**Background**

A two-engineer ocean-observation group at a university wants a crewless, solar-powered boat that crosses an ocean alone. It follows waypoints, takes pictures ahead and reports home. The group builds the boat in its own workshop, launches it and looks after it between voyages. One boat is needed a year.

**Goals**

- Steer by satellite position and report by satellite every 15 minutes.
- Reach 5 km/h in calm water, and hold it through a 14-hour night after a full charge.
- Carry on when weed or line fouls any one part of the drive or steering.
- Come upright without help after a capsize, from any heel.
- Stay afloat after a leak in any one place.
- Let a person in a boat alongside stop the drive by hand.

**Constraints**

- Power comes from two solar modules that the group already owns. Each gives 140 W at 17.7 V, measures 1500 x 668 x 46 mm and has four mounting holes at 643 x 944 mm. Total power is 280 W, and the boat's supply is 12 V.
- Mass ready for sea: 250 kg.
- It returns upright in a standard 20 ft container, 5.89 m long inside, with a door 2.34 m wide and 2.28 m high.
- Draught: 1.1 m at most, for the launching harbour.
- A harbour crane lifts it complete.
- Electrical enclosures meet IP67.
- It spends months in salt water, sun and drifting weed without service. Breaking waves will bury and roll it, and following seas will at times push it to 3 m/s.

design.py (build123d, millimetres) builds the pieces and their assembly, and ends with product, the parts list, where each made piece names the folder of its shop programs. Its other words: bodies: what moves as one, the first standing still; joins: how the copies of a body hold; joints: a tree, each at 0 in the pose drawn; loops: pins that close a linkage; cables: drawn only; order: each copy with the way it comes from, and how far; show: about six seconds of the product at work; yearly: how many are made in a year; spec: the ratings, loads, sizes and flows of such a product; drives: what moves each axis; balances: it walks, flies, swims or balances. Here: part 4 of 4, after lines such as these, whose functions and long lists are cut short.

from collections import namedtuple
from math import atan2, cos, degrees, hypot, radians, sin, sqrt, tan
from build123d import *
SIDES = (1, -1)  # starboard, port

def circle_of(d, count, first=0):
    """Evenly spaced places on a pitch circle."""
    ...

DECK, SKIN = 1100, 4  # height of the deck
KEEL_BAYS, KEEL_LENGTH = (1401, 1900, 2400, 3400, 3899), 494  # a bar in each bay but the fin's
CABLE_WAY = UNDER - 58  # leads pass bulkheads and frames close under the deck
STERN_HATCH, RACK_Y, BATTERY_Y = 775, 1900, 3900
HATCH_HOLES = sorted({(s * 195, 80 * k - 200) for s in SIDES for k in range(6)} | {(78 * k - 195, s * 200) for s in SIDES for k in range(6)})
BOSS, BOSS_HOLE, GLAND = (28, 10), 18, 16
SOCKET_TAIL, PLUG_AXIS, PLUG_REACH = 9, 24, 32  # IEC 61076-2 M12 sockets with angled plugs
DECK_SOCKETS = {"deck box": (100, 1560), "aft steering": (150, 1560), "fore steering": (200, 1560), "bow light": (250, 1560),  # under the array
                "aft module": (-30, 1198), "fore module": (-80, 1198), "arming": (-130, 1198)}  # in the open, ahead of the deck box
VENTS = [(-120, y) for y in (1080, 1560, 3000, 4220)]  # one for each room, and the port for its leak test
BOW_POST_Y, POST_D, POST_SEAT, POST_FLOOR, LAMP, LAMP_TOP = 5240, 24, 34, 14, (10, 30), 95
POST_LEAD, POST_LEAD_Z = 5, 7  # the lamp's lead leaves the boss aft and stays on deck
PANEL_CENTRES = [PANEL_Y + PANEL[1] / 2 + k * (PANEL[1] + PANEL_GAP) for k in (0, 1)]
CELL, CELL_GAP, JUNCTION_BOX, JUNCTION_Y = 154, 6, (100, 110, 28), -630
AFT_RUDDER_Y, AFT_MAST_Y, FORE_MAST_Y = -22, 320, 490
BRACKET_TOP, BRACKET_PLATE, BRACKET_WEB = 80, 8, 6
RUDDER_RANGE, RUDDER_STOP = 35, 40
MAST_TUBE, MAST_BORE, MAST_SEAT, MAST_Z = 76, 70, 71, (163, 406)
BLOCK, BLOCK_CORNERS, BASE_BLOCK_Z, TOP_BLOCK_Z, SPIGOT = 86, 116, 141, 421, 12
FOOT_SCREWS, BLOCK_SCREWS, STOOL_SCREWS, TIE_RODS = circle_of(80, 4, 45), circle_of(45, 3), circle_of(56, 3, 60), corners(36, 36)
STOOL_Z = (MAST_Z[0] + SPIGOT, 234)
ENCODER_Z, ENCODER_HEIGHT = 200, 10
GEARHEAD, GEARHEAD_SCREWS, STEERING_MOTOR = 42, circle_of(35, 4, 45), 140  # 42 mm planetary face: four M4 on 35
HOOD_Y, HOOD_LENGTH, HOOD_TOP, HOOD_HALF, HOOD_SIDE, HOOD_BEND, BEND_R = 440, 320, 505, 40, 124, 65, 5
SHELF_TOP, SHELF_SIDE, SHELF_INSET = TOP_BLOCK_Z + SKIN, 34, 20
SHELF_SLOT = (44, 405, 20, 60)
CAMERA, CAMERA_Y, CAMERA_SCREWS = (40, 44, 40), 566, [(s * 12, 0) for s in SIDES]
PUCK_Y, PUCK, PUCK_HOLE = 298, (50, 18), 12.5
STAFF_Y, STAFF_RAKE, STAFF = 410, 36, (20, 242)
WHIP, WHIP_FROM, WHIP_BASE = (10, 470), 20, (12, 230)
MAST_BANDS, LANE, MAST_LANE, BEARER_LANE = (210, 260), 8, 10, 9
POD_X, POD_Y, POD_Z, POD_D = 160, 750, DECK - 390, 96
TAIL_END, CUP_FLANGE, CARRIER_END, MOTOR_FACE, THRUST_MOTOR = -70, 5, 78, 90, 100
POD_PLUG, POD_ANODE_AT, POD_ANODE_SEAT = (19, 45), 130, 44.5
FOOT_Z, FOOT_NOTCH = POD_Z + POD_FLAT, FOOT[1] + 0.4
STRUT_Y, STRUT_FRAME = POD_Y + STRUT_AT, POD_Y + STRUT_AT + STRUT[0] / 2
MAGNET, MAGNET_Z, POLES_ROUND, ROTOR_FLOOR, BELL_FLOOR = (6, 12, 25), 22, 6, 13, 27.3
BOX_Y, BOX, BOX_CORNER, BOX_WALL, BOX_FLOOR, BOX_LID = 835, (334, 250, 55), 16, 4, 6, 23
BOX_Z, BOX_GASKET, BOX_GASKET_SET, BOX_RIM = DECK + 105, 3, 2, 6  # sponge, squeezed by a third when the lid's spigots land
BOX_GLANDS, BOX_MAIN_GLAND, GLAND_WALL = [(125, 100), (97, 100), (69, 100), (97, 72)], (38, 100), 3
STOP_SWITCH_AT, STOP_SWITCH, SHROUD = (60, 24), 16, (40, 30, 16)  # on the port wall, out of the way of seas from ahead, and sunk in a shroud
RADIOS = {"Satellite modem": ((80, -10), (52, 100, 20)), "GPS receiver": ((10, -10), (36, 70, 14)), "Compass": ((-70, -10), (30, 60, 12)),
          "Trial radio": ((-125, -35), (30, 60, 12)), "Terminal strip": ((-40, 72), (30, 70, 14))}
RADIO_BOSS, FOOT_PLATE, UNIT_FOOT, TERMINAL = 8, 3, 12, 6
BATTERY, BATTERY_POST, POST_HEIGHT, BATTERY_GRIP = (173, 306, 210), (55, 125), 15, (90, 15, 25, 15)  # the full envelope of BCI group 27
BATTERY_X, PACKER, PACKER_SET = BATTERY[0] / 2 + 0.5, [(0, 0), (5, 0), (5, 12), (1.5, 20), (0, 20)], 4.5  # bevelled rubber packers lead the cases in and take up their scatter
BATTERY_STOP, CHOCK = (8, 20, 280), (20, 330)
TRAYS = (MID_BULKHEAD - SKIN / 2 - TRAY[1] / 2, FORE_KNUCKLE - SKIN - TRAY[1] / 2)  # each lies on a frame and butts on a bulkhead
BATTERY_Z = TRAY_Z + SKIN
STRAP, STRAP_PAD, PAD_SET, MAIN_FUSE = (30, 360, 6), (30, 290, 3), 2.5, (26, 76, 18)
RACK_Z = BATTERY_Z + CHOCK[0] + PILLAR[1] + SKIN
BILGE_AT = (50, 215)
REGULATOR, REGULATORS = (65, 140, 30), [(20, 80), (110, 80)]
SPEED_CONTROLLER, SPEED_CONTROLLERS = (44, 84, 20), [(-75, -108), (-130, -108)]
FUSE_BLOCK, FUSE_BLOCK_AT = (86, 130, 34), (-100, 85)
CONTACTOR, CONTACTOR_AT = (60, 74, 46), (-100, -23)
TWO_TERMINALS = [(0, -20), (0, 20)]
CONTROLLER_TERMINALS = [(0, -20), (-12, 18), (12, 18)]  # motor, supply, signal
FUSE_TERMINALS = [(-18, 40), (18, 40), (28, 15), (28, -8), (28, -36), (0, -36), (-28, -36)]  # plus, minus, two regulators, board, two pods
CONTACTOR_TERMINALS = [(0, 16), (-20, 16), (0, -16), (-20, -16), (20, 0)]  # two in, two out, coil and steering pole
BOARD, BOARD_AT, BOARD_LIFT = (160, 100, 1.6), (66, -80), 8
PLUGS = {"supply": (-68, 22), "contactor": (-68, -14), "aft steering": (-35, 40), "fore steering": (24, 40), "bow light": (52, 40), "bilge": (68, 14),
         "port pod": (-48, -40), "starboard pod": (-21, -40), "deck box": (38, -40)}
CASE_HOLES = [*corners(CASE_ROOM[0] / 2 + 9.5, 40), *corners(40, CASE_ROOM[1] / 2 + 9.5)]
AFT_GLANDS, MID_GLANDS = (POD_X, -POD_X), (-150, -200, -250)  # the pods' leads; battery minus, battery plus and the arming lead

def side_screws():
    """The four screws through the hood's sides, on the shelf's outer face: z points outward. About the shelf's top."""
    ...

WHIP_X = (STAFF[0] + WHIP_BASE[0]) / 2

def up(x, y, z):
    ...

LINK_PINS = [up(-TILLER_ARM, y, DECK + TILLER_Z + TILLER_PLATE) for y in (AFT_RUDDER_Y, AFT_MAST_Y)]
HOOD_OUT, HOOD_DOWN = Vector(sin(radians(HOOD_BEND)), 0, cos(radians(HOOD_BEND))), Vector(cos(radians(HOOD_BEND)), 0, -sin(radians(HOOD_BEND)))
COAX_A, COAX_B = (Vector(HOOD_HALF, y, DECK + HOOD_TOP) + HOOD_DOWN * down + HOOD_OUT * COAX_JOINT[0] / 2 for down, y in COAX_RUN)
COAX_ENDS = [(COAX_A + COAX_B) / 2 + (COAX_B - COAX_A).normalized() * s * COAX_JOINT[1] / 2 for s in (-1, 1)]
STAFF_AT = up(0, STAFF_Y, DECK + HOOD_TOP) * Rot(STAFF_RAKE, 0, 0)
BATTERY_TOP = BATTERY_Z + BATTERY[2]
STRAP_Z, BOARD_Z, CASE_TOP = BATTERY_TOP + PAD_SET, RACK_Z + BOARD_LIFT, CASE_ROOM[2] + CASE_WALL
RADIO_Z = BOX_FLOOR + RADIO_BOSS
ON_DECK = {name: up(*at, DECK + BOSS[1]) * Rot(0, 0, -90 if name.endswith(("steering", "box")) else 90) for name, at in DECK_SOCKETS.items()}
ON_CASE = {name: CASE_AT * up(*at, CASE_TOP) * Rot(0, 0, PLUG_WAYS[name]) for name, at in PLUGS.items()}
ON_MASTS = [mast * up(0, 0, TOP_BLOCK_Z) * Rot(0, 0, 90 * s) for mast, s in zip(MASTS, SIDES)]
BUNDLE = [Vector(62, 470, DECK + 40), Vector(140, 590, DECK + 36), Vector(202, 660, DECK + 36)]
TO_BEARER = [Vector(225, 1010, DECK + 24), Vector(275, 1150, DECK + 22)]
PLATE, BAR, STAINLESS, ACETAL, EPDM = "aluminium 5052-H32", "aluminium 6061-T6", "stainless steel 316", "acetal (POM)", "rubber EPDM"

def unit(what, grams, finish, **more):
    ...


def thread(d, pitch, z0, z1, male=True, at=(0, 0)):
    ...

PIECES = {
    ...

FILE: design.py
    "Switch nut": unit("panel nut M16 x 1", 3, "stainless steel", material=STAINLESS, threads=[thread(STOP_SWITCH, 1, 0, 3, False)]),
    "Gland nut": unit("gland lock nut M12 x 1.5", 1, "black plastic", material="PA6", threads=[thread(12, 1.5, 0, 5, False)]),
    "Main gland nut": unit("gland lock nut M16 x 1.5", 1.5, "black plastic", material="PA6", threads=[thread(16, 1.5, 0, 5, False)]),
    "Bow lamp": unit("potted white LED lamp 12 V 0.5 W", 4, "white plastic"),
}
PIECES["Base block"]["threads"] = [thread(6, 1, MAST_Z[0], BASE_BLOCK_Z, False, at) for at in TIE_RODS]
PIECES["Boss"]["threads"] = [thread(GLAND, 1.5, BOSS[1], 0, False)]
PIECES["Chock"]["threads"] = [thread(8, 1.25, CHOCK[0], 0, False, (s * BATTERY_X, 0)) for s in SIDES]


def some(name, *numbers):
    return [f"{name}-{n}" for n in numbers]


def share(name, count, k=1):
    """The k-th lot of count copies."""
    return some(name, *range((k - 1) * count + 1, k * count + 1))


def joined(how, first, *others):
    return [[first, other, how] for other in others]


# Welds are MIG with 5356 wire on the hull, TIG on the small weldments and laser on the rotors' cans. Coamings are welded into their decks on the bench, then faced and grooved.
# The box rails are stitch-welded with the lid clamped flat. The lip seals go over their stocks on a sleeve.
# Screws without a locking nut are set with thread locker, and with insulating paste where stainless meets aluminium; not listed as joins
# The screws of anodes, pods and bulb go in dry: anode pads and seats, the pods' flats and joint faces and the feet's undersides are masked, so that metal lies on metal (under 1 ohm).
JOINS = [
    *([f"{name}-1", f"{name}-2", "weld"] for name in ("Tuck plate", "Run plate", "Bottom plate", "Forefoot plate")),
    *([f"{a}-{k}", f"{b}-{k}", "weld"] for k in (1, 2) for a, b in [
        ("Tuck plate", "Run plate"), ("Run plate", "Bottom plate"), ("Bottom plate", "Forefoot plate"), ("Tuck plate", "Quarter plate"), ("Run plate", "Quarter plate"),
        ("Bottom plate", "Side plate"), ("Forefoot plate", "Bow plate"), ("Quarter plate", "Side plate"), ("Side plate", "Bow plate"),
        ("Strut", "Run plate"), ("Strut", "Strut foot"), ("Skeg", "Strut"), ("Skeg", "Run plate"), ("Skeg", "Strut foot")]),
    *(join for copy, plates in [
        ("Stem bar-1", ["Bow plate"]), ("Transom-1", ["Tuck plate", "Quarter plate"]), ("Tuck frame-1", ["Run plate", "Quarter plate"]), ("Strut frame-1", ["Run plate", "Quarter plate", "Strut"]),
        ("Bow frame-1", ["Forefoot plate", "Bow plate"]), ("Rudder tube-1", ["Run plate"]), ("Stern deck-1", ["Quarter plate", "Bracket web", "Bracket post"]), ("Rack deck-1", ["Side plate"]),
        ("Battery deck-1", ["Side plate"]), ("Foredeck-1", ["Bow plate"]), ("Bracket top-1", ["Bracket web", "Bracket post"]), ("Stand-1", ["Stand end"]), ("Hatch lid-1", ["Box rail"]),
        ("Stern knee-1", ["Tuck plate"]), *((copy, ["Bottom plate"]) for copy in ["Fin-1", *share("Keel bar", len(KEEL_BAYS))]),
        *((copy, ["Bottom plate", "Side plate"]) for copy in ["Aft bulkhead-1", "Mid bulkhead-1", "Fore bulkhead-1", *share("Frame", 4)])]
      for name in plates for join in joined("weld", copy, *share(name, 2))),
    *joined("weld", "Stern deck-1", "Transom-1", "Rack deck-1", "Coaming-1", "Rudder tube-1", "Cross plate-1", "Boss-8"),
    *joined("weld", "Stern knee-1", "Transom-1", "Tuck frame-1", "Stern deck-1"),
    *joined("weld", "Fin-1", "Fin foot-1", "Frame-2", "Frame-3", *share("Keel floor", 4), *some("Anode pad", 4, 5)),
    *(join for k in (1, 2) for plate in ("Bottom plate", "Side plate") for join in joined("weld", f"{plate}-{k}", *share("Keel floor", 2, k))),
    *joined("weld", "Aft bulkhead-1", *some("Boss", 12, 13)),
    *joined("weld", "Mid bulkhead-1", "Tray-1", *some("Boss", 14, 15, 16)),
    *joined("weld", "Fore bulkhead-1", "Tray-2"),
    *joined("weld", "Rack deck-1", "Battery deck-1", "Mid bulkhead-1", "Aft bulkhead-1", "Coaming-2", "Bearer-1", *some("Panel lug", 1, 2, 6, 7), *share("Boss", 7), "Boss-9"),
    *joined("weld", "Battery deck-1", "Foredeck-1", "Frame-2", "Fore bulkhead-1", "Coaming-3", *some("Panel lug", 3, 4, 5, 8, 9, 10), "Boss-10"),
    *joined("weld", "Foredeck-1", "Post boss-1", "Boss-11", *share("Bow eye", 2)),
    *joined("weld", "Bow frame-1", *share("Bow eye", 2)),
    *joined("weld", "Bracket top-1", "Cross plate-1", "Lifting eye-1"),
    *joined("weld", "Transom-1", "Gudgeon-1"),
    *(join for k in (1, 2) for join in joined("weld", f"Tray-{k}", f"Frame-{3 * k - 2}", *share("Chock", 2, k))),
    *joined("weld", "Tray-2", *share("Battery stop", 2)),
    *([f"Strap pad-{k}", f"Battery strap-{k}", "glue"] for k in (1, 2)),
    *([packer, seat, "glue"] for packer, seat in zip(share("Packer", 4), [*share("Battery stop", 2), *share("Chock", 2, 2)])),
    *joined("weld", "Aft blade-1", "Head sleeve-1", "Rudder sleeve-1", "Tiller-1", *share("Anode pad", 2)),
    *joined("weld", "Tiller-1", "Head sleeve-1", "Rudder head-1", "Tiller rod-1"),
    *joined("weld", "Fore blade-1", "Rudder sleeve-2", "Anode pad-3"),
    *joined("weld", "Crank-1", "Crank hub-1"),
    *joined("weld", "Hood-1", "Staff-1", "Staff pad-1", "Gable-1"),
    *joined("weld", "Stand flange-1", "Stand-1", *share("Stand end", 2)),
    *(join for k in (1, 2) for join in joined("glue", f"Bottom plate-{k}", *share("Foam block", 2, k))),
    *joined("glue", "Bow post-1", "Bow lamp-1"),
    *joined("press", "Gudgeon-1", "Gudgeon bush-1"),
    *joined("press", "Bracket top-1", "Gudgeon bush-2"),
    *joined("press", "Rudder tube-1", "Gudgeon bush-3"),
    *joined("press", "Drag link-1", *share("Link bush", 2)),
    *joined("press", "Aft stock-1", *some("Cross pin", 1, 2)),
    *joined("press", "Fore stock-1", *some("Cross pin", 3, 4), "Stop pin-2"),
    *joined("press", "Steering shaft-1", "Cross pin-5", "Stop pin-1"),
    *joined("press", "Starboard rail-1", *share("Rail nut", 5, 1)),
    *joined("press", "Port rail-1", *share("Rail nut", 5, 2)),
    *joined("press", "Stand-1", *share("Stand nut", 4)),
    *joined("press", "Controller case-1", *share("Board insert", 6)),
    *joined("press", "Deck box-1", *share("Insert", 18)),
    *(join for band in ["Short tie-1", "Cable tie-1", "Cable tie-2"] for join in joined("tie", band, "Staff-1", "Whip antenna-1")),
    *joined("glue", "Tape-1", "Staff-1", "Whip antenna-1"),
    *joined("glue", "Hood tape-1", "Hood-1", "Coax joint-1"),
    *(join for k in (1, 2) for join in [
        *joined("press", f"Pedestal-{k}", f"Stock bush-{k}", *share("Lip seal", 2, k)),
        *joined("press", f"Base block-{k}", f"Stock bush-{k + 2}"),
        *joined("glue", f"Coupling-{k}", f"Encoder ring-{k}"),
        *joined("press", f"Pod tail-{k}", *share("Shaft bush", 2, k)),
        *joined("press", f"Propeller shaft-{k}", *share("Drive pin", 2, k)),
        *joined("glue", f"Bell-{k}", f"Back iron-{k}", *share("Bell magnet", 6, k)),
        *joined("glue", f"Wet rotor-{k}", *share("Rotor magnet", 6, k)),
        *joined("weld", f"Wet rotor-{k}", f"Rotor cap-{k}")]),
]


def column_rotor(k):
    return [f"{name}-{k}" for name in ("Coupling", "Stop pin", "Encoder ring", "Steering output")]


def pod_rotor(k, propeller):
    # Bell and wet rotor don't touch: their magnets lock through the cup's wall and slip if the propeller jams; one body here
    return [propeller, *(f"{name}-{k}" for name in ("Thrust output", "Bell", "Back iron", "Circlip", "Wet rotor", "Rotor cap", "Propeller shaft", "Thrust washer", "Propeller nut")),
            *share("Bearing inner", 2, k), *share("Drive pin", 2, k), *share("Bell magnet", 6, k), *share("Rotor magnet", 6, k)]


UP, DOWN, FORE, AFT, STARBOARD, PORT = [0, 0, 1], [0, 0, -1], [0, 1, 0], [0, -1, 0], [1, 0, 0], [-1, 0, 0]
OUTBOARD = {1: STARBOARD, 2: PORT}


def put(copies, way=None, travel=40, **more):
    return {"put": [copies] if isinstance(copies, str) else copies, **({"from": way, "travel": travel} if way else {}), **more}


def group(name, *steps):
    return {"group": name, "steps": list(steps)}


def column_steps(k):
    """From the top of the stock to the tie rods."""
    return [
        put(f"Lip seal-{2 * k - 1}", UP, 80), put(f"Lip seal-{2 * k}", UP, 80), put(f"Pedestal ring-{k}", UP, 80),
        group(f"base block {k}", put(f"Base block-{k}"), put(f"Stock bush-{k + 2}", UP), put(f"Mast ring-{2 * k - 1}", UP)),
        put(f"@base block {k}", UP, 80), put(share("Block screw", 3, k), UP, 50),
        group(f"coupling {k}", put(f"Coupling-{k}"), put(f"Encoder ring-{k}", UP)),
        put(f"@coupling {k}", UP), put(f"Stop pin-{k}", STARBOARD, 70),
        group(f"stool {k}", put(f"Stool-{k}"), put([f"Steering motor-{k}", f"Steering output-{k}"], UP), put(share("Steering motor screw", 4, k), DOWN, 70),
              put(f"Encoder head-{k}", DOWN, 45), put(f"Encoder screw-{k}", FORE, 15)),
        put(f"@stool {k}", UP, 60), put(share("Stool screw", 3, k), UP, 230), put(f"Mast tube-{k}", UP, 230),
        group(f"top block {k}", put(f"Top block-{k}"), put(f"Mast ring-{2 * k}", DOWN), put(f"Mast socket-{k}", UP)),
        put(f"@top block {k}", UP), put(share("Tie rod", 4, k), UP, 320), put(share("Tie lock nut", 4, k), DOWN, 15)]


def pod_steps(k, propeller):
    bearing = lambda n: [f"Bearing outer-{n}", f"Bearing inner-{n}"]
    magnets = lambda name: [put(copy, [-x, 0, y], 20) for copy, (x, y) in zip(share(name, POLES_ROUND, k), circle_of(2, POLES_ROUND))]
    return [
        group(f"bell {k}", put(f"Bell-{k}"), *magnets("Bell magnet"), put(f"Back iron-{k}", AFT)),
        group(f"cup {k}", put(f"Cup-{k}"), put(f"Cup ring-{k}", FORE, 60)),
        group(f"wet rotor {k}", put(f"Wet rotor-{k}"), *magnets("Rotor magnet"), put(f"Rotor cap-{k}", FORE), put(f"Propeller shaft-{k}", AFT, 60), put(f"Drive pin-{2 * k - 1}", STARBOARD)),
        group(f"tail {k}", put(f"Pod tail-{k}"), put(f"Shaft bush-{2 * k - 1}", FORE), put(f"Shaft bush-{2 * k}", AFT), put(f"@wet rotor {k}", FORE, 150),
              put(f"Thrust washer-{k}", AFT, 70), put(f"Drive pin-{2 * k}", STARBOARD)),
        group(f"pod {k}", put(f"Carrier-{k}"), put(bearing(2 * k - 1), FORE), put(f"Bearing spacer-{2 * k - 1}", FORE), put(bearing(2 * k), FORE), put(f"@bell {k}", AFT, 100),
              put(f"Circlip-{k}", in_place="opened"), put(f"Bearing spacer-{2 * k}", FORE), put(f"Nose ring-{k}", FORE), put([f"Thrust motor-{k}", f"Thrust output-{k}"], FORE),
              put(share("Thrust motor screw", 4, k), AFT, 110), put(f"Pod nose-{k}", FORE, 130), put(f"@cup {k}", AFT, 70), put(f"@tail {k}", AFT, 70), put(share("Pod screw", 4, k), AFT, 130),
              put(propeller, AFT, 70), put(f"Propeller nut-{k}", AFT), put(f"Foot ring-{k}", UP), put(f"Pod socket-{k}", UP), put(f"Pod plug-{k}", UP)),
        put(f"@pod {k}", DOWN, 60), put(share("Pod bolt", 4, k), DOWN, 80)]


ORDER = [
    # the hull, tacked in a jig from the fin outward; each room's seams are finished before its deck goes on
    put("Fin-1"), *(put(f"Bottom plate-{k}", OUTBOARD[k]) for k in (1, 2)),
    *(put(f"{name}-{k}", OUTBOARD[k]) for name in ("Run plate", "Tuck plate", "Forefoot plate", "Quarter plate", "Side plate", "Bow plate") for k in (1, 2)),
    put("Stem bar-1", FORE), put("Transom-1", UP, 120),
    group("aft bulkhead", put("Aft bulkhead-1"), put(some("Boss", 12, 13), AFT)), group("mid bulkhead", put("Mid bulkhead-1"), put(some("Boss", 14, 15, 16), AFT)),
    put("@aft bulkhead", UP, 360), put(["Fore bulkhead-1", "Tuck frame-1", "Strut frame-1", "Bow frame-1", "Frame-2", "Frame-3"], UP, 360),
    put(share("Keel bar", len(KEEL_BAYS)), UP, 360), put("Stern knee-1", UP, 260),
    put(share("Keel floor", 4), UP, 360), put("Fin foot-1", DOWN), put("Anode pad-4", STARBOARD), put("Anode pad-5", PORT),
    *(step for k in (1, 2) for step in (group(f"cradle {k}", put(f"Tray-{k}"), put(share("Chock", 2, k), UP), put(f"Frame-{3 * k - 2}", AFT)), put(f"@cradle {k}", UP, 360))),
    put("@mid bulkhead", UP, 360), put(share("Battery stop", 2), UP, 260), put("Rudder tube-1", UP, 300), put(share("Strut", 2), UP, 360), put(share("Strut foot", 2), DOWN), *(put(f"Skeg-{k}", OUTBOARD[k]) for k in (1, 2)),
    put(share("Bow eye", 2), UP, 60), put(share("Foam block", 4), UP, 360),
    *(group(deck, put(f"{deck}-1"), put(fittings, UP)) for deck, fittings in {
        "Rack deck": ["Coaming-2", *share("Boss", 7), "Boss-9"], "Battery deck": ["Coaming-3", "Boss-10"], "Stern deck": ["Coaming-1", "Boss-8"], "Foredeck": ["Post boss-1", "Boss-11"]}.items()),
    *(put(f"@{deck}", UP, 80) for deck in ("Rack deck", "Battery deck", "Stern deck", "Foredeck")),
    put([*share("Panel lug", 10), "Bearer-1", "Cross plate-1", *share("Bracket post", 2)], UP),
    put("Bracket web-1", UP, 90), put("Bracket web-2", UP, 90), put("Bracket top-1", UP), put("Lifting eye-1", UP), put("Gudgeon-1", AFT),
    put("Bulb-1", DOWN), put(share("Bulb screw", 4), UP),
    *(put(f"Bulkhead gland-{k}", path=[[0, -40, 0], [-x, 0, -60], [0, -300, 0], [0, 0, 220]]) for k, x in enumerate(AFT_GLANDS, 1)),
    put(some("Bulkhead gland", 3, 4, 5), path=[[0, -200, 0], [200, 0, 0], [0, 0, 140]]), put([*share("Deck socket", len(DECK_SOCKETS)), *share("Vent", len(VENTS))], UP),
    *(step for k, x in enumerate(AFT_GLANDS, 1) for step in (
        put(f"Strut plug-{k}", path=[[0, 0, 14], [0, -80, 0], [-x, 0, 0], [0, 0, 200]]), put(f"Frame grommet-{k}", path=[[0, -100, 0], [-x, 0, 0], [0, 0, 200]]))),
    put("Grommet-1", AFT, 20), group("bow light", put("Bow post-1"), put("Bow lamp-1", DOWN, 120), put("Post ring-1", DOWN)), put("@bow light", UP), put("Post screw-1", AFT, 15),
    # rudders and steering
    put("Gudgeon bush-1", UP, 20), put("Gudgeon bush-2", DOWN, 20), put("Gudgeon bush-3", DOWN),
    group("aft rudder", put("Aft blade-1"), put("Rudder sleeve-1", FORE), put("Tiller-1", UP), put("Head sleeve-1", UP, 150), put("Rudder head-1", UP), put("Tiller rod-1", PORT), put(share("Anode pad", 2), STARBOARD)),
    put("@aft rudder", AFT, 80), put("Aft stock-1", UP, 330), put(some("Cross pin", 1, 2), STARBOARD),
    *(step for k in (1, 2) for step in (
        group(f"pedestal {k}", put(f"Pedestal-{k}"), put(f"Stock bush-{k}", DOWN)),
        put(f"@pedestal {k}", UP), put(share("Pedestal screw", 4, k), UP, 80))),
    group("crank", put("Crank hub-1"), put("Crank-1", DOWN)), put("@crank", path=[[0, 0, -6], [-90, 0, 0]]), put("Steering shaft-1", UP, 200), put("Cross pin-5", STARBOARD),
    group("fore rudder", put("Fore blade-1"), put("Rudder sleeve-2", UP, 160), put("Anode pad-3", STARBOARD)), put("@fore rudder", STARBOARD, 60), put("Stock collar-1", path=[[0, 0, -6], [70, 0, 0]]),
    put("Fore stock-1", UP, 640), put([*some("Cross pin", 3, 4), "Collar screw-1"], STARBOARD),
    group("link", put("Drag link-1"), put(share("Link bush", 2), DOWN)), put("@link", AFT, 380), put(share("Link screw", 2), UP),
    *column_steps(1), *column_steps(2),
    group("shelf", put("Shelf-1"), put("Camera-1", UP), put(share("Camera screw", 2), DOWN)), put("@shelf", UP), put(share("Tie nut", 8), UP), put(share("Mast plug", 2), UP),
    group("hood", put("Hood-1"), put("Gable-1", FORE), put("Staff pad-1", DOWN, 130), put("Staff-1", UP), put("Puck antenna-1", UP, 20), put("Puck nut-1", DOWN),
          put("Staff eye-1", [0, -sin(radians(STAFF_RAKE)), cos(radians(STAFF_RAKE))]), put("Whip antenna-1", STARBOARD), put(["Short tie-1", *share("Cable tie", 2)], in_place="tied"), put("Tape-1", in_place="wound")),
    put("@hood", UP, 130), *(put(share("Hood screw", 2, k), list(side_screws()[2 * k - 1].z_dir), 20) for k in (1, 2)), put("Coax joint-1", STARBOARD), put("Hood tape-1", list(HOOD_OUT)),
    # pods and anodes
    *pod_steps(1, "Right propeller-1"), *pod_steps(2, "Left propeller-1"),
    put([*share("Anode", 3), "Hull anode-1"], STARBOARD, 20), put("Hull anode-2", PORT, 20), put(some("Anode", 4, 5), DOWN, 20),
    put([*share("Anode screw", 3), "Hull anode screw-1"], STARBOARD), put("Hull anode screw-2", PORT), put(some("Anode screw", 4, 5), DOWN),
    # batteries, rack and hatches
    put(share("Packer", 4), UP, 280), put(share("Battery", 2), UP, 280), put(share("Battery rod", 4), UP, 260), put(share("Strap pad", 2), UP, 60), put(share("Battery strap", 2), UP, 60),
    put(share("Battery nut", 4), UP, 60), put(["Main fuse-1", "Main relay-1"], UP, 60), put(share("Fuse screw", 4), UP, 60),
    put("Bilge sensor-1", path=[[0, 0, 70], [0, -100, 0], [0, 0, 260]]), put(share("Rack pillar", 4), UP, 260),
    group("controller", put("Controller case-1"), put(share("Board insert", 6), DOWN), put(share("Case socket", len(PLUGS)), UP), put(share("Case nut", len(PLUGS)), DOWN, 60),
          put("Controller board-1", DOWN), put(share("Board screw", 6), DOWN), put("Case cord-1", DOWN)),
    group("rack", put("Rack-1"), put([*share("Charge regulator", 2), *share("Speed controller", 2), "Fuse block-1", "Contactor-1"], UP), put(share("Unit screw", 12), UP, 60),
          put("@controller", UP, 60), put(share("Case screw", len(CASE_HOLES)), UP, 60)),
    put("@rack", UP, 260), put(share("Rack screw", 4), UP, 260), put(share("Case plug", len(PLUGS)), UP, 140), put(share("Hatch cord", 3), UP),
    group("stern lid", put("Hatch lid-1"), put(share("Box rail", 2), UP)), put("@stern lid", UP), put(some("Hatch lid", 2, 3), UP), put(share("Hatch screw", 3 * len(HATCH_HOLES)), UP, 60),
    # deck box and array
    group("stand", put("Stand-1"), put(share("Stand nut", 4), DOWN, 70), put("Stand end-1", FORE), put("Stand end-2", AFT), put("Stand flange-1", DOWN)), put("@stand", UP), put(share("Stand screw", 4), UP, 80),
    group("deck box", put("Deck box-1"), put(share("Insert", 18), UP, 60), put([*share("Box gland", 4), "Box main gland-1"], DOWN), put([*share("Gland nut", 4), "Main gland nut-1"], UP, 60),
          put("Stop switch-1", PORT, 50), put("Switch nut-1", STARBOARD, 30),
          put([f"{name}-1" for name in RADIOS], UP, 60), put(share("Radio screw", 10), UP, 60)),
    put("@deck box", UP), put([*share("Sealing washer", 4), *share("Washer lip", 4)], UP, 70), put(share("Box screw", 4), UP, 70), put("Box gasket-1", UP), put("Box lid-1", UP), put(share("Lid screw", 8), UP),
    put(share("Deck plug", 4), UP), put([*share("Mast band", 2), "Bundle band-1", "Marker band-1"], in_place="wound"),
    *(group(f"rail {k}", put(f"{name} rail-1"), put(share("Rail nut", 5, k), OUTBOARD[3 - k], 20)) for k, name in ((1, "Starboard"), (2, "Port"))),
    group("array", put("@rail 1"), *(put([f"Panel frame-{k}", f"Panel laminate-{k}", *share("Cell string", 4, k)], UP) for k in (1, 2)), put("@rail 2", DOWN),
          *(put(some("Panel nut", *numbers), path=[[0, 0, 10], [-50 * s, 0, 0], [0, 0, -80]]) for s, numbers in ((1, (1, 4, 5, 8)), (-1, (2, 3, 6, 7)))), put(share("Panel screw", 8), DOWN)),
    put("@array", UP, 80), put(share("Lug shim", 10), FORE, 25), *(put(share(name, 5, k), OUTBOARD[k]) for name in ("Lug washer", "Lug screw") for k in (1, 2)),
    put([*some("Deck plug", 5, 6), "Arming plug-1"], UP),
]


def lead(d, *points, finish="black rubber"):
    """A cable on the hull along straight runs, bent at each corner to 3.3 diameters."""
    points = [Vector(*p) for p in points]
    ways = [(b - a).normalized() for a, b in zip(points, points[1:])]
    through = [(points[0], ways[0])]
    for corner, come, go in zip(points[1:], ways, ways[1:]):
        back = 3.3 * d * tan(radians(come.get_angle(go)) / 2)
        through += [(corner - come * back, come), (corner + go * back, go)]
    through.append((points[-1], ways[-1]))
    return {"d": d, "finish": finish, "through": [["hull", [round(v, 2) for v in at], [round(v, 4) for v in way]] for at, way in through]}


def above(x, y, height):
    return (x, y, DECK + height)


def terminal(at, size, which):
    return (at[0] + which[0], RACK_Y + at[1] + which[1], RACK_Z + size[2] + TERMINAL)


def header(name):
    return (BOARD_AT[0] + PLUGS[name][0], RACK_Y + BOARD_AT[1] + PLUGS[name][1], BOARD_Z + BOARD[2])


def tail(socket):
    return tuple((socket * up(0, 0, -SOCKET_TAIL)).position)


def into(socket, straight=30):
    """The last run of a lead, into the angled plug on a socket."""
    return [tuple((socket * up(PLUG_REACH + out, 0, PLUG_AXIS)).position) for out in (straight, 0)]


def down_to(end, level):
    return [(*end[:2], level), end]


def jumper(d, a, b, rise=30):
    level = max(a[2], b[2]) + rise
    return lead(d, *down_to(a, level)[::-1], *down_to(b, level))


def to_case(d, start, name, straight):
    """From a terminal up to the level of the case's plugs, and square into one."""
    before, end = into(ON_CASE[name], straight)
    return lead(d, start, (*start[:2], end[2]), *([(start[0], *before[1:]), before] if straight else [(start[0], *end[1:])]), end)


def below_deck(d, name, *points):
    """From a deck socket's tail down to the cable way, and on."""
    return lead(d, *down_to(tail(ON_DECK[name]), CABLE_WAY)[::-1], *points)


def along_deck(k):
    """Lane k of the bundle, from the foot of the columns to the side of the deck box."""
    out, lift = LANE * (k % 3), LANE * (k // 3)
    return [BUNDLE[0] + (out, LANE * k, lift), *(corner + (out, -out, lift) for corner in BUNDLE[1:])]


def under_array(lane, name):
    """From beside the deck box, under the bearer and into a plug on deck."""
    run = [corner + (BEARER_LANE * lane, 0, 0) for corner in TO_BEARER]
    return [*run, run[1] + (0, 140, 0), *into(ON_DECK[name], 80)]


def down_the_mast(place, level, lane):
    """From above the shelf's slot down between the columns, and out to starboard into a lane of the bundle."""
    x, y = SHELF_SLOT[0], SHELF_SLOT[1] + MAST_LANE * (place - 2)
    return [above(x, y, level), above(x, y, 180), above(BUNDLE[0].X + LANE * (lane % 3), y + 10, 110), *along_deck(lane)]


def up_into_box(gland, *inside):
    x, y = gland[0], gland[1] + BOX_Y
    return [above(205, y + 12, 58), above(x, y, 58), (x, y, BOX_Z + inside[0][2]), *in_box(*inside)]


def radio(name, y, x=0):
    """A socket on a unit's top in the deck box, and the point above it."""
    (ax, ay), size = RADIOS[name]
    return [(ax + x, ay + y, 58), (ax + x, ay + y, RADIO_Z + size[2])]


def in_box(*points):
    return [(x, y + BOX_Y, z + BOX_Z) for x, y, z in points]


def post(side, end):
    return (side * BATTERY_X + BATTERY_POST[0], BATTERY_Y + end * BATTERY_POST[1], BATTERY_TOP + POST_HEIGHT - 1)


FUSES = [terminal(FUSE_BLOCK_AT, FUSE_BLOCK, t) for t in FUSE_TERMINALS]
POLES = [terminal(CONTACTOR_AT, CONTACTOR, t) for t in CONTACTOR_TERMINALS]
DRIVERS = [[terminal(at, SPEED_CONTROLLER, t) for t in CONTROLLER_TERMINALS] for at in SPEED_CONTROLLERS]
CHARGERS = [[terminal(at, REGULATOR, t) for t in TWO_TERMINALS] for at in REGULATORS]
MOTOR_TOP, WHIP_FOOT = STOOL_Z[1] + STEERING_MOTOR, (STAFF_AT * up(WHIP_X, 0, WHIP_FROM)).position
FUSE_X, FUSE_Z = [BATTERY_X + s * MAIN_FUSE[0] / 2 for s in (-1, 1)], STRAP_Z + STRAP[2] + MAIN_FUSE[2] / 2
BOXES = [y + JUNCTION_Y for y in PANEL_CENTRES]

# Supply rails
#   Array: two modules, 17.7 V 7.9 A each, by two-core 2.5 mm2 through plugs on deck to their own regulators, and on to two 15 A ways of the fuse block. Ashore a supply goes into these sockets.
#   Battery bus: 12.8 V, 200 Ah of LiFePO4, which gives off no gas; 40 A main fuse and isolator relay, by 16 mm2 plus and minus to the fuse block. The hull is isolated from both poles.
#     The arming plug on deck closes the relay's coil: without it, and with the modules unplugged, all but the battery's own leads is dead.
#     The coil's loop runs from either stud of the relay through its fuse, the two-core arming lead and the coil, and by a lead of its own to the battery's minus post; so the sun also restarts a flat boat.
#   Pod rails: 12 V, 4 A cruising and 15 A peak each; a 20 A way, a pole of the contactor, a speed controller, then three phases and five Hall cores down the strut to the pod's plug.
#   Board: 12 V from a 5 A way. Its steering rail, limited to 0.9 A (15 N m) a motor, passes the contactor's third pole and a fuse to each H-bridge. Stop circuit and lamp have a fuse each.
#   Logic: 5 V from one converter for the controller alone. A second, fused one feeds what lies outside the case, through a resettable fuse for each encoder, for the bilge sensor
#     and for the deck box (modem, GPS, compass, trial radio, camera), which the controller can also switch off and on.
# Each steering cable has seven cores: motor, brake (a switch on the board) and encoder (an analogue input).
# The deck box cable has twelve: 5 V, three serial lines, I2C, the camera trigger and the stop switch, which lies in series with the contactor's coil.
# The controller reads the stop switch: it then drops coil and throttles, and gives them again only on a start command.
# A two-core lead is drawn to one terminal; an encoder's lead joins its motor's cable in the motor's cap; ties along frames and deck, and the spare length of the sockets' pigtails, are left off
CABLES = [
    # steering columns
    *(lead(6, above(0, y, MOTOR_TOP), tail(socket)) for y, socket in zip((AFT_MAST_Y, FORE_MAST_Y), ON_MASTS)),
    *(lead(2.5, above(0, y - 23, ENCODER_Z + ENCODER_HEIGHT), above(0, y - 24, STOOL_Z[1] + 10), above(0, y - 26, MOTOR_TOP - 15), above(0, y - 26, MOTOR_TOP + 12), above(0, y - 8, MOTOR_TOP + 12), above(0, y - 8, MOTOR_TOP))
      for y in (AFT_MAST_Y, FORE_MAST_Y)),
    *(lead(7, *into(socket, 24)[::-1], *down_the_mast(place, TOP_BLOCK_Z + PLUG_AXIS, lane), *under_array(lane, name))
      for socket, place, lane, name in zip(ON_MASTS, (0, 4), (1, 2), ("aft steering", "fore steering"))),
    # antennas, camera and deck box
    *(lead(3, above(x, PUCK_Y, HOOD_TOP - 14), above(x, PUCK_Y, 477), above(25 + x, 350, 477), *down_the_mast(place, 477, lane), *up_into_box(gland, *radio(name, 12)))
      for x, place, lane, gland, name in ((2, 1, 0, BOX_GLANDS[3], "Satellite modem"), (-2, 2, 3, BOX_GLANDS[2], "GPS receiver"))),
    lead(4, above(0, CAMERA_Y - CAMERA[1] / 2, SHELF_TOP + 25), above(0, CAMERA_Y - 42, SHELF_TOP + 25), above(28, 490, 474), *down_the_mast(3, 477, 4), *up_into_box(BOX_GLANDS[1], *radio("Terminal strip", 4, 9))),
    lead(5, tuple(WHIP_FOOT), above(WHIP_X + 6, 412, HOOD_TOP + 5), COAX_A, COAX_ENDS[0]),
    lead(5, COAX_ENDS[1], COAX_B, above(92, 540, 362), above(52, 520, 350), above(54, 505, 180), above(78, 490, 110), *along_deck(5), *up_into_box(BOX_GLANDS[0], *radio("Trial radio", 8))),
    lead(8, *in_box(*radio("Terminal strip", 16)[::-1], (*BOX_MAIN_GLAND, 58), (*BOX_MAIN_GLAND, -52), (130, 150, -65)), *under_array(0, "deck box")),
    *(lead(3, *in_box(*radio("Terminal strip", -16, x)[::-1], *radio(name, -8))) for x, name in zip((9, 3, -3, -9), RADIOS)),
    lead(3, *in_box(*radio("Terminal strip", 0, -9)[::-1], (-110, *STOP_SWITCH_AT), (26 - BOX[0] / 2, *STOP_SWITCH_AT))),
    # modules, with slack to draw their plugs back under the bearer, and the bow lamp, whose lead lies on deck
    lead(7, above(-JUNCTION_BOX[0] / 2, BOXES[0], 88), above(-140, BOXES[0], 88), above(-140, 1480, 50), above(-30, 1480, 34), into(ON_DECK["aft module"])[1]),
    lead(7, above(-JUNCTION_BOX[0] / 2, BOXES[1], 88), above(-150, BOXES[1], 88), above(-250, 2830, 34), above(-250, 1400, 34), *into(ON_DECK["fore module"], 90)),
    lead(3, above(0, BOW_POST_Y, LAMP_TOP - LAMP[1]), above(0, BOW_POST_Y, POST_LEAD_Z), above(0, 5200, POST_LEAD_Z), above(0, 5150, 2), above(0, 4480, 2), above(270, 4250, 2), above(270, 1750, 2), *into(ON_DECK["bow light"])),
    # from the deck's sockets to the rack
    *(below_deck(d, name, (header(name)[0], 1680, CABLE_WAY), *into(ON_CASE[name])) for name, d in {"aft steering": 7, "fore steering": 7, "deck box": 8, "bow light": 3}.items()),
    *(below_deck(7, name, (charger[0][0], 1500, CABLE_WAY), *down_to(charger[0], CABLE_WAY)) for name, charger in zip(("fore module", "aft module"), CHARGERS)),
    # pods: a bight in the stern room lets each plug come down out of its strut
    *(lead(6, (s * POD_X, POD_Y + MOTOR_FACE + THRUST_MOTOR, POD_Z - 12), (s * POD_X, STRUT_Y, POD_Z - 12), (s * POD_X, STRUT_Y, FOOT_Z - SOCKET_TAIL)) for s in SIDES),
    *(lead(8, (s * POD_X, STRUT_Y, FOOT_Z + POD_PLUG[1]), *((s * POD_X, y, CABLE_WAY - down) for y, down in ((STRUT_Y, 0), (1020, 0), (1020, 110), (1080, 110), (1080, 0), (1300, 0))),
           (driver[0][0], 1500, CABLE_WAY), *down_to(driver[0], CABLE_WAY)) for s, driver in zip(SIDES, DRIVERS)),
    # on the rack
    *(lead(4, tail(socket), header(name)) for name, socket in ON_CASE.items()),
    *(jumper(6, charger[1], way, 30 + 10 * k) for k, (charger, way) in enumerate(zip(CHARGERS, FUSES[2:4]))),
    *(jumper(6, way, pole) for way, pole in zip(FUSES[5:], POLES[:2])),
    *(jumper(6, pole, driver[1]) for pole, driver in zip(POLES[2:4], DRIVERS)),
    *(to_case(4, driver[2], name, straight) for driver, name, straight in zip(DRIVERS, ("starboard pod", "port pod"), (26, 16))),
    to_case(5, FUSES[4], "supply", 0),
    to_case(5, POLES[4], "contactor", 0),
    to_case(3, (BILGE_AT[0], TRAYS[0] + BILGE_AT[1], BATTERY_Z + 12), "bilge", 170),
    # batteries
    *(lead(8, post(-1, end), Vector(post(-1, end)) + (35, 0, 14), Vector(post(1, end)) + (-28, 0, 14), post(1, end), finish=colour) for end, colour in ((1, "red rubber"), (-1, "black rubber"))),
    lead(8, post(1, 1), (post(1, 1)[0], BATTERY_Y + 15, FUSE_Z), (FUSE_X[1], BATTERY_Y + 15, FUSE_Z), finish="red rubber"),
    lead(8, (FUSE_X[0], BATTERY_Y - 15, FUSE_Z), (-FUSE_X[0], BATTERY_Y - 15, FUSE_Z), finish="red rubber"),
    lead(8, (-FUSE_X[1], BATTERY_Y - 15, FUSE_Z), (MID_GLANDS[1], BATTERY_Y - 15, FUSE_Z), (MID_GLANDS[1], BATTERY_Y - 200, CABLE_WAY), (MID_GLANDS[1], FUSES[0][1], CABLE_WAY), *down_to(FUSES[0], CABLE_WAY), finish="red rubber"),
    lead(8, post(-1, -1), Vector(post(-1, -1)) + (0, -45, 0), (post(-1, -1)[0], BATTERY_Y - 225, CABLE_WAY), (post(-1, -1)[0], BATTERY_Y - 300, CABLE_WAY), (MID_GLANDS[0], 3400, CABLE_WAY), (MID_GLANDS[0], 2085, CABLE_WAY), *down_to(FUSES[1], CABLE_WAY)),
    below_deck(5, "arming", (MID_GLANDS[2], 1240, CABLE_WAY), (MID_GLANDS[2], BATTERY_Y - 200, CABLE_WAY), (MID_GLANDS[2], BATTERY_Y + 15, FUSE_Z), (-FUSE_X[1], BATTERY_Y + 15, FUSE_Z)),
    lead(3, (-FUSE_X[0], BATTERY_Y + 15, FUSE_Z), (post(-1, -1)[0], BATTERY_Y + 15, FUSE_Z + 12), post(-1, -1)),  # the relay coil's return, over the plus link
]

STEERING = {"rated": 10, "peak": 15, "speed": 15, "brake": True}
THRUST = {"rated": 0.9, "peak": 1.8, "speed": 5400}  # the peak is the speed controller's current limit; the magnets slip at about 2.7
product = {
    "name": "Autonomous solar boat",
    "yearly": 1,
    "pieces": PIECES,
    "bodies": {
        "hull": [],
        "aft rudder": ["Aft blade-1", "Rudder head-1", "Tiller-1", "Tiller rod-1", "Head sleeve-1", "Rudder sleeve-1", "Aft stock-1", "Cross pin-1", "Cross pin-2", "Link screw-1",
                       *share("Anode pad", 2), *share("Anode", 2), *share("Anode screw", 2)],
        "crank": ["Steering shaft-1", "Crank hub-1", "Crank-1", "Cross pin-5", "Link screw-2", *column_rotor(1)],
        "link": ["Drag link-1", *share("Link bush", 2)],
        "fore rudder": ["Fore blade-1", "Rudder sleeve-2", "Fore stock-1", "Cross pin-3", "Cross pin-4", "Stock collar-1", "Collar screw-1", "Anode pad-3", "Anode-3", "Anode screw-3", *column_rotor(2)],
        "starboard propeller": pod_rotor(1, "Right propeller-1"),
        "port propeller": pod_rotor(2, "Left propeller-1"),
    },
    "joins": JOINS,
    "joints": [
        {"name": "aft steering", "type": "hinge", "on": "hull", "moves": "crank", "at": above(0, AFT_MAST_Y, BRACKET_TOP), "axis": UP, "range": [-RUDDER_RANGE, RUDDER_RANGE]},  # the controller's limits; the pins stop at RUDDER_STOP
        {"name": "link", "type": "hinge", "on": "crank", "moves": "link", "at": tuple(LINK_PINS[1].position), "axis": UP},
        {"name": "aft rudder", "type": "hinge", "on": "hull", "moves": "aft rudder", "at": above(0, AFT_RUDDER_Y, 0), "axis": UP},
        {"name": "fore rudder", "type": "hinge", "on": "hull", "moves": "fore rudder", "at": above(0, FORE_MAST_Y, 0), "axis": UP, "range": [-RUDDER_RANGE, RUDDER_RANGE]},
        {"name": "starboard propeller", "type": "hinge", "on": "hull", "moves": "starboard propeller", "at": [POD_X, POD_Y, POD_Z], "axis": FORE},
        {"name": "port propeller", "type": "hinge", "on": "hull", "moves": "port propeller", "at": [-POD_X, POD_Y, POD_Z], "axis": AFT},
    ],
    "loops": [{"between": ["link", "aft rudder"], "at": tuple(LINK_PINS[0].position), "axis": UP}],
    "drives": [
        {"joint": "aft steering", "by": ["Steering motor-1", "Steering output-1"], **STEERING},
        {"joint": "fore rudder", "by": ["Steering motor-2", "Steering output-2"], **STEERING},
        {"joint": "starboard propeller", "by": ["Thrust motor-1", "Thrust output-1"], **THRUST},
        {"joint": "port propeller", "by": ["Thrust motor-2", "Thrust output-2"], **THRUST},
    ],
    "balances": True,  # it floats on its ballast keel
    "cables": CABLES,
    "order": ORDER,
    "show": [
        {"move": {"starboard propeller": 720 * (k + 1), "port propeller": 720 * (k + 1), "aft steering": helm, "fore rudder": helm}, "seconds": 1.5, "steady": True}
        for k, helm in enumerate((RUDDER_RANGE, 0, -RUDDER_RANGE, 0))],
    "spec": {"size": [760, 5550, None], "grams": 250000, "volts": 12, "watts": 280, "ip": 67},
}
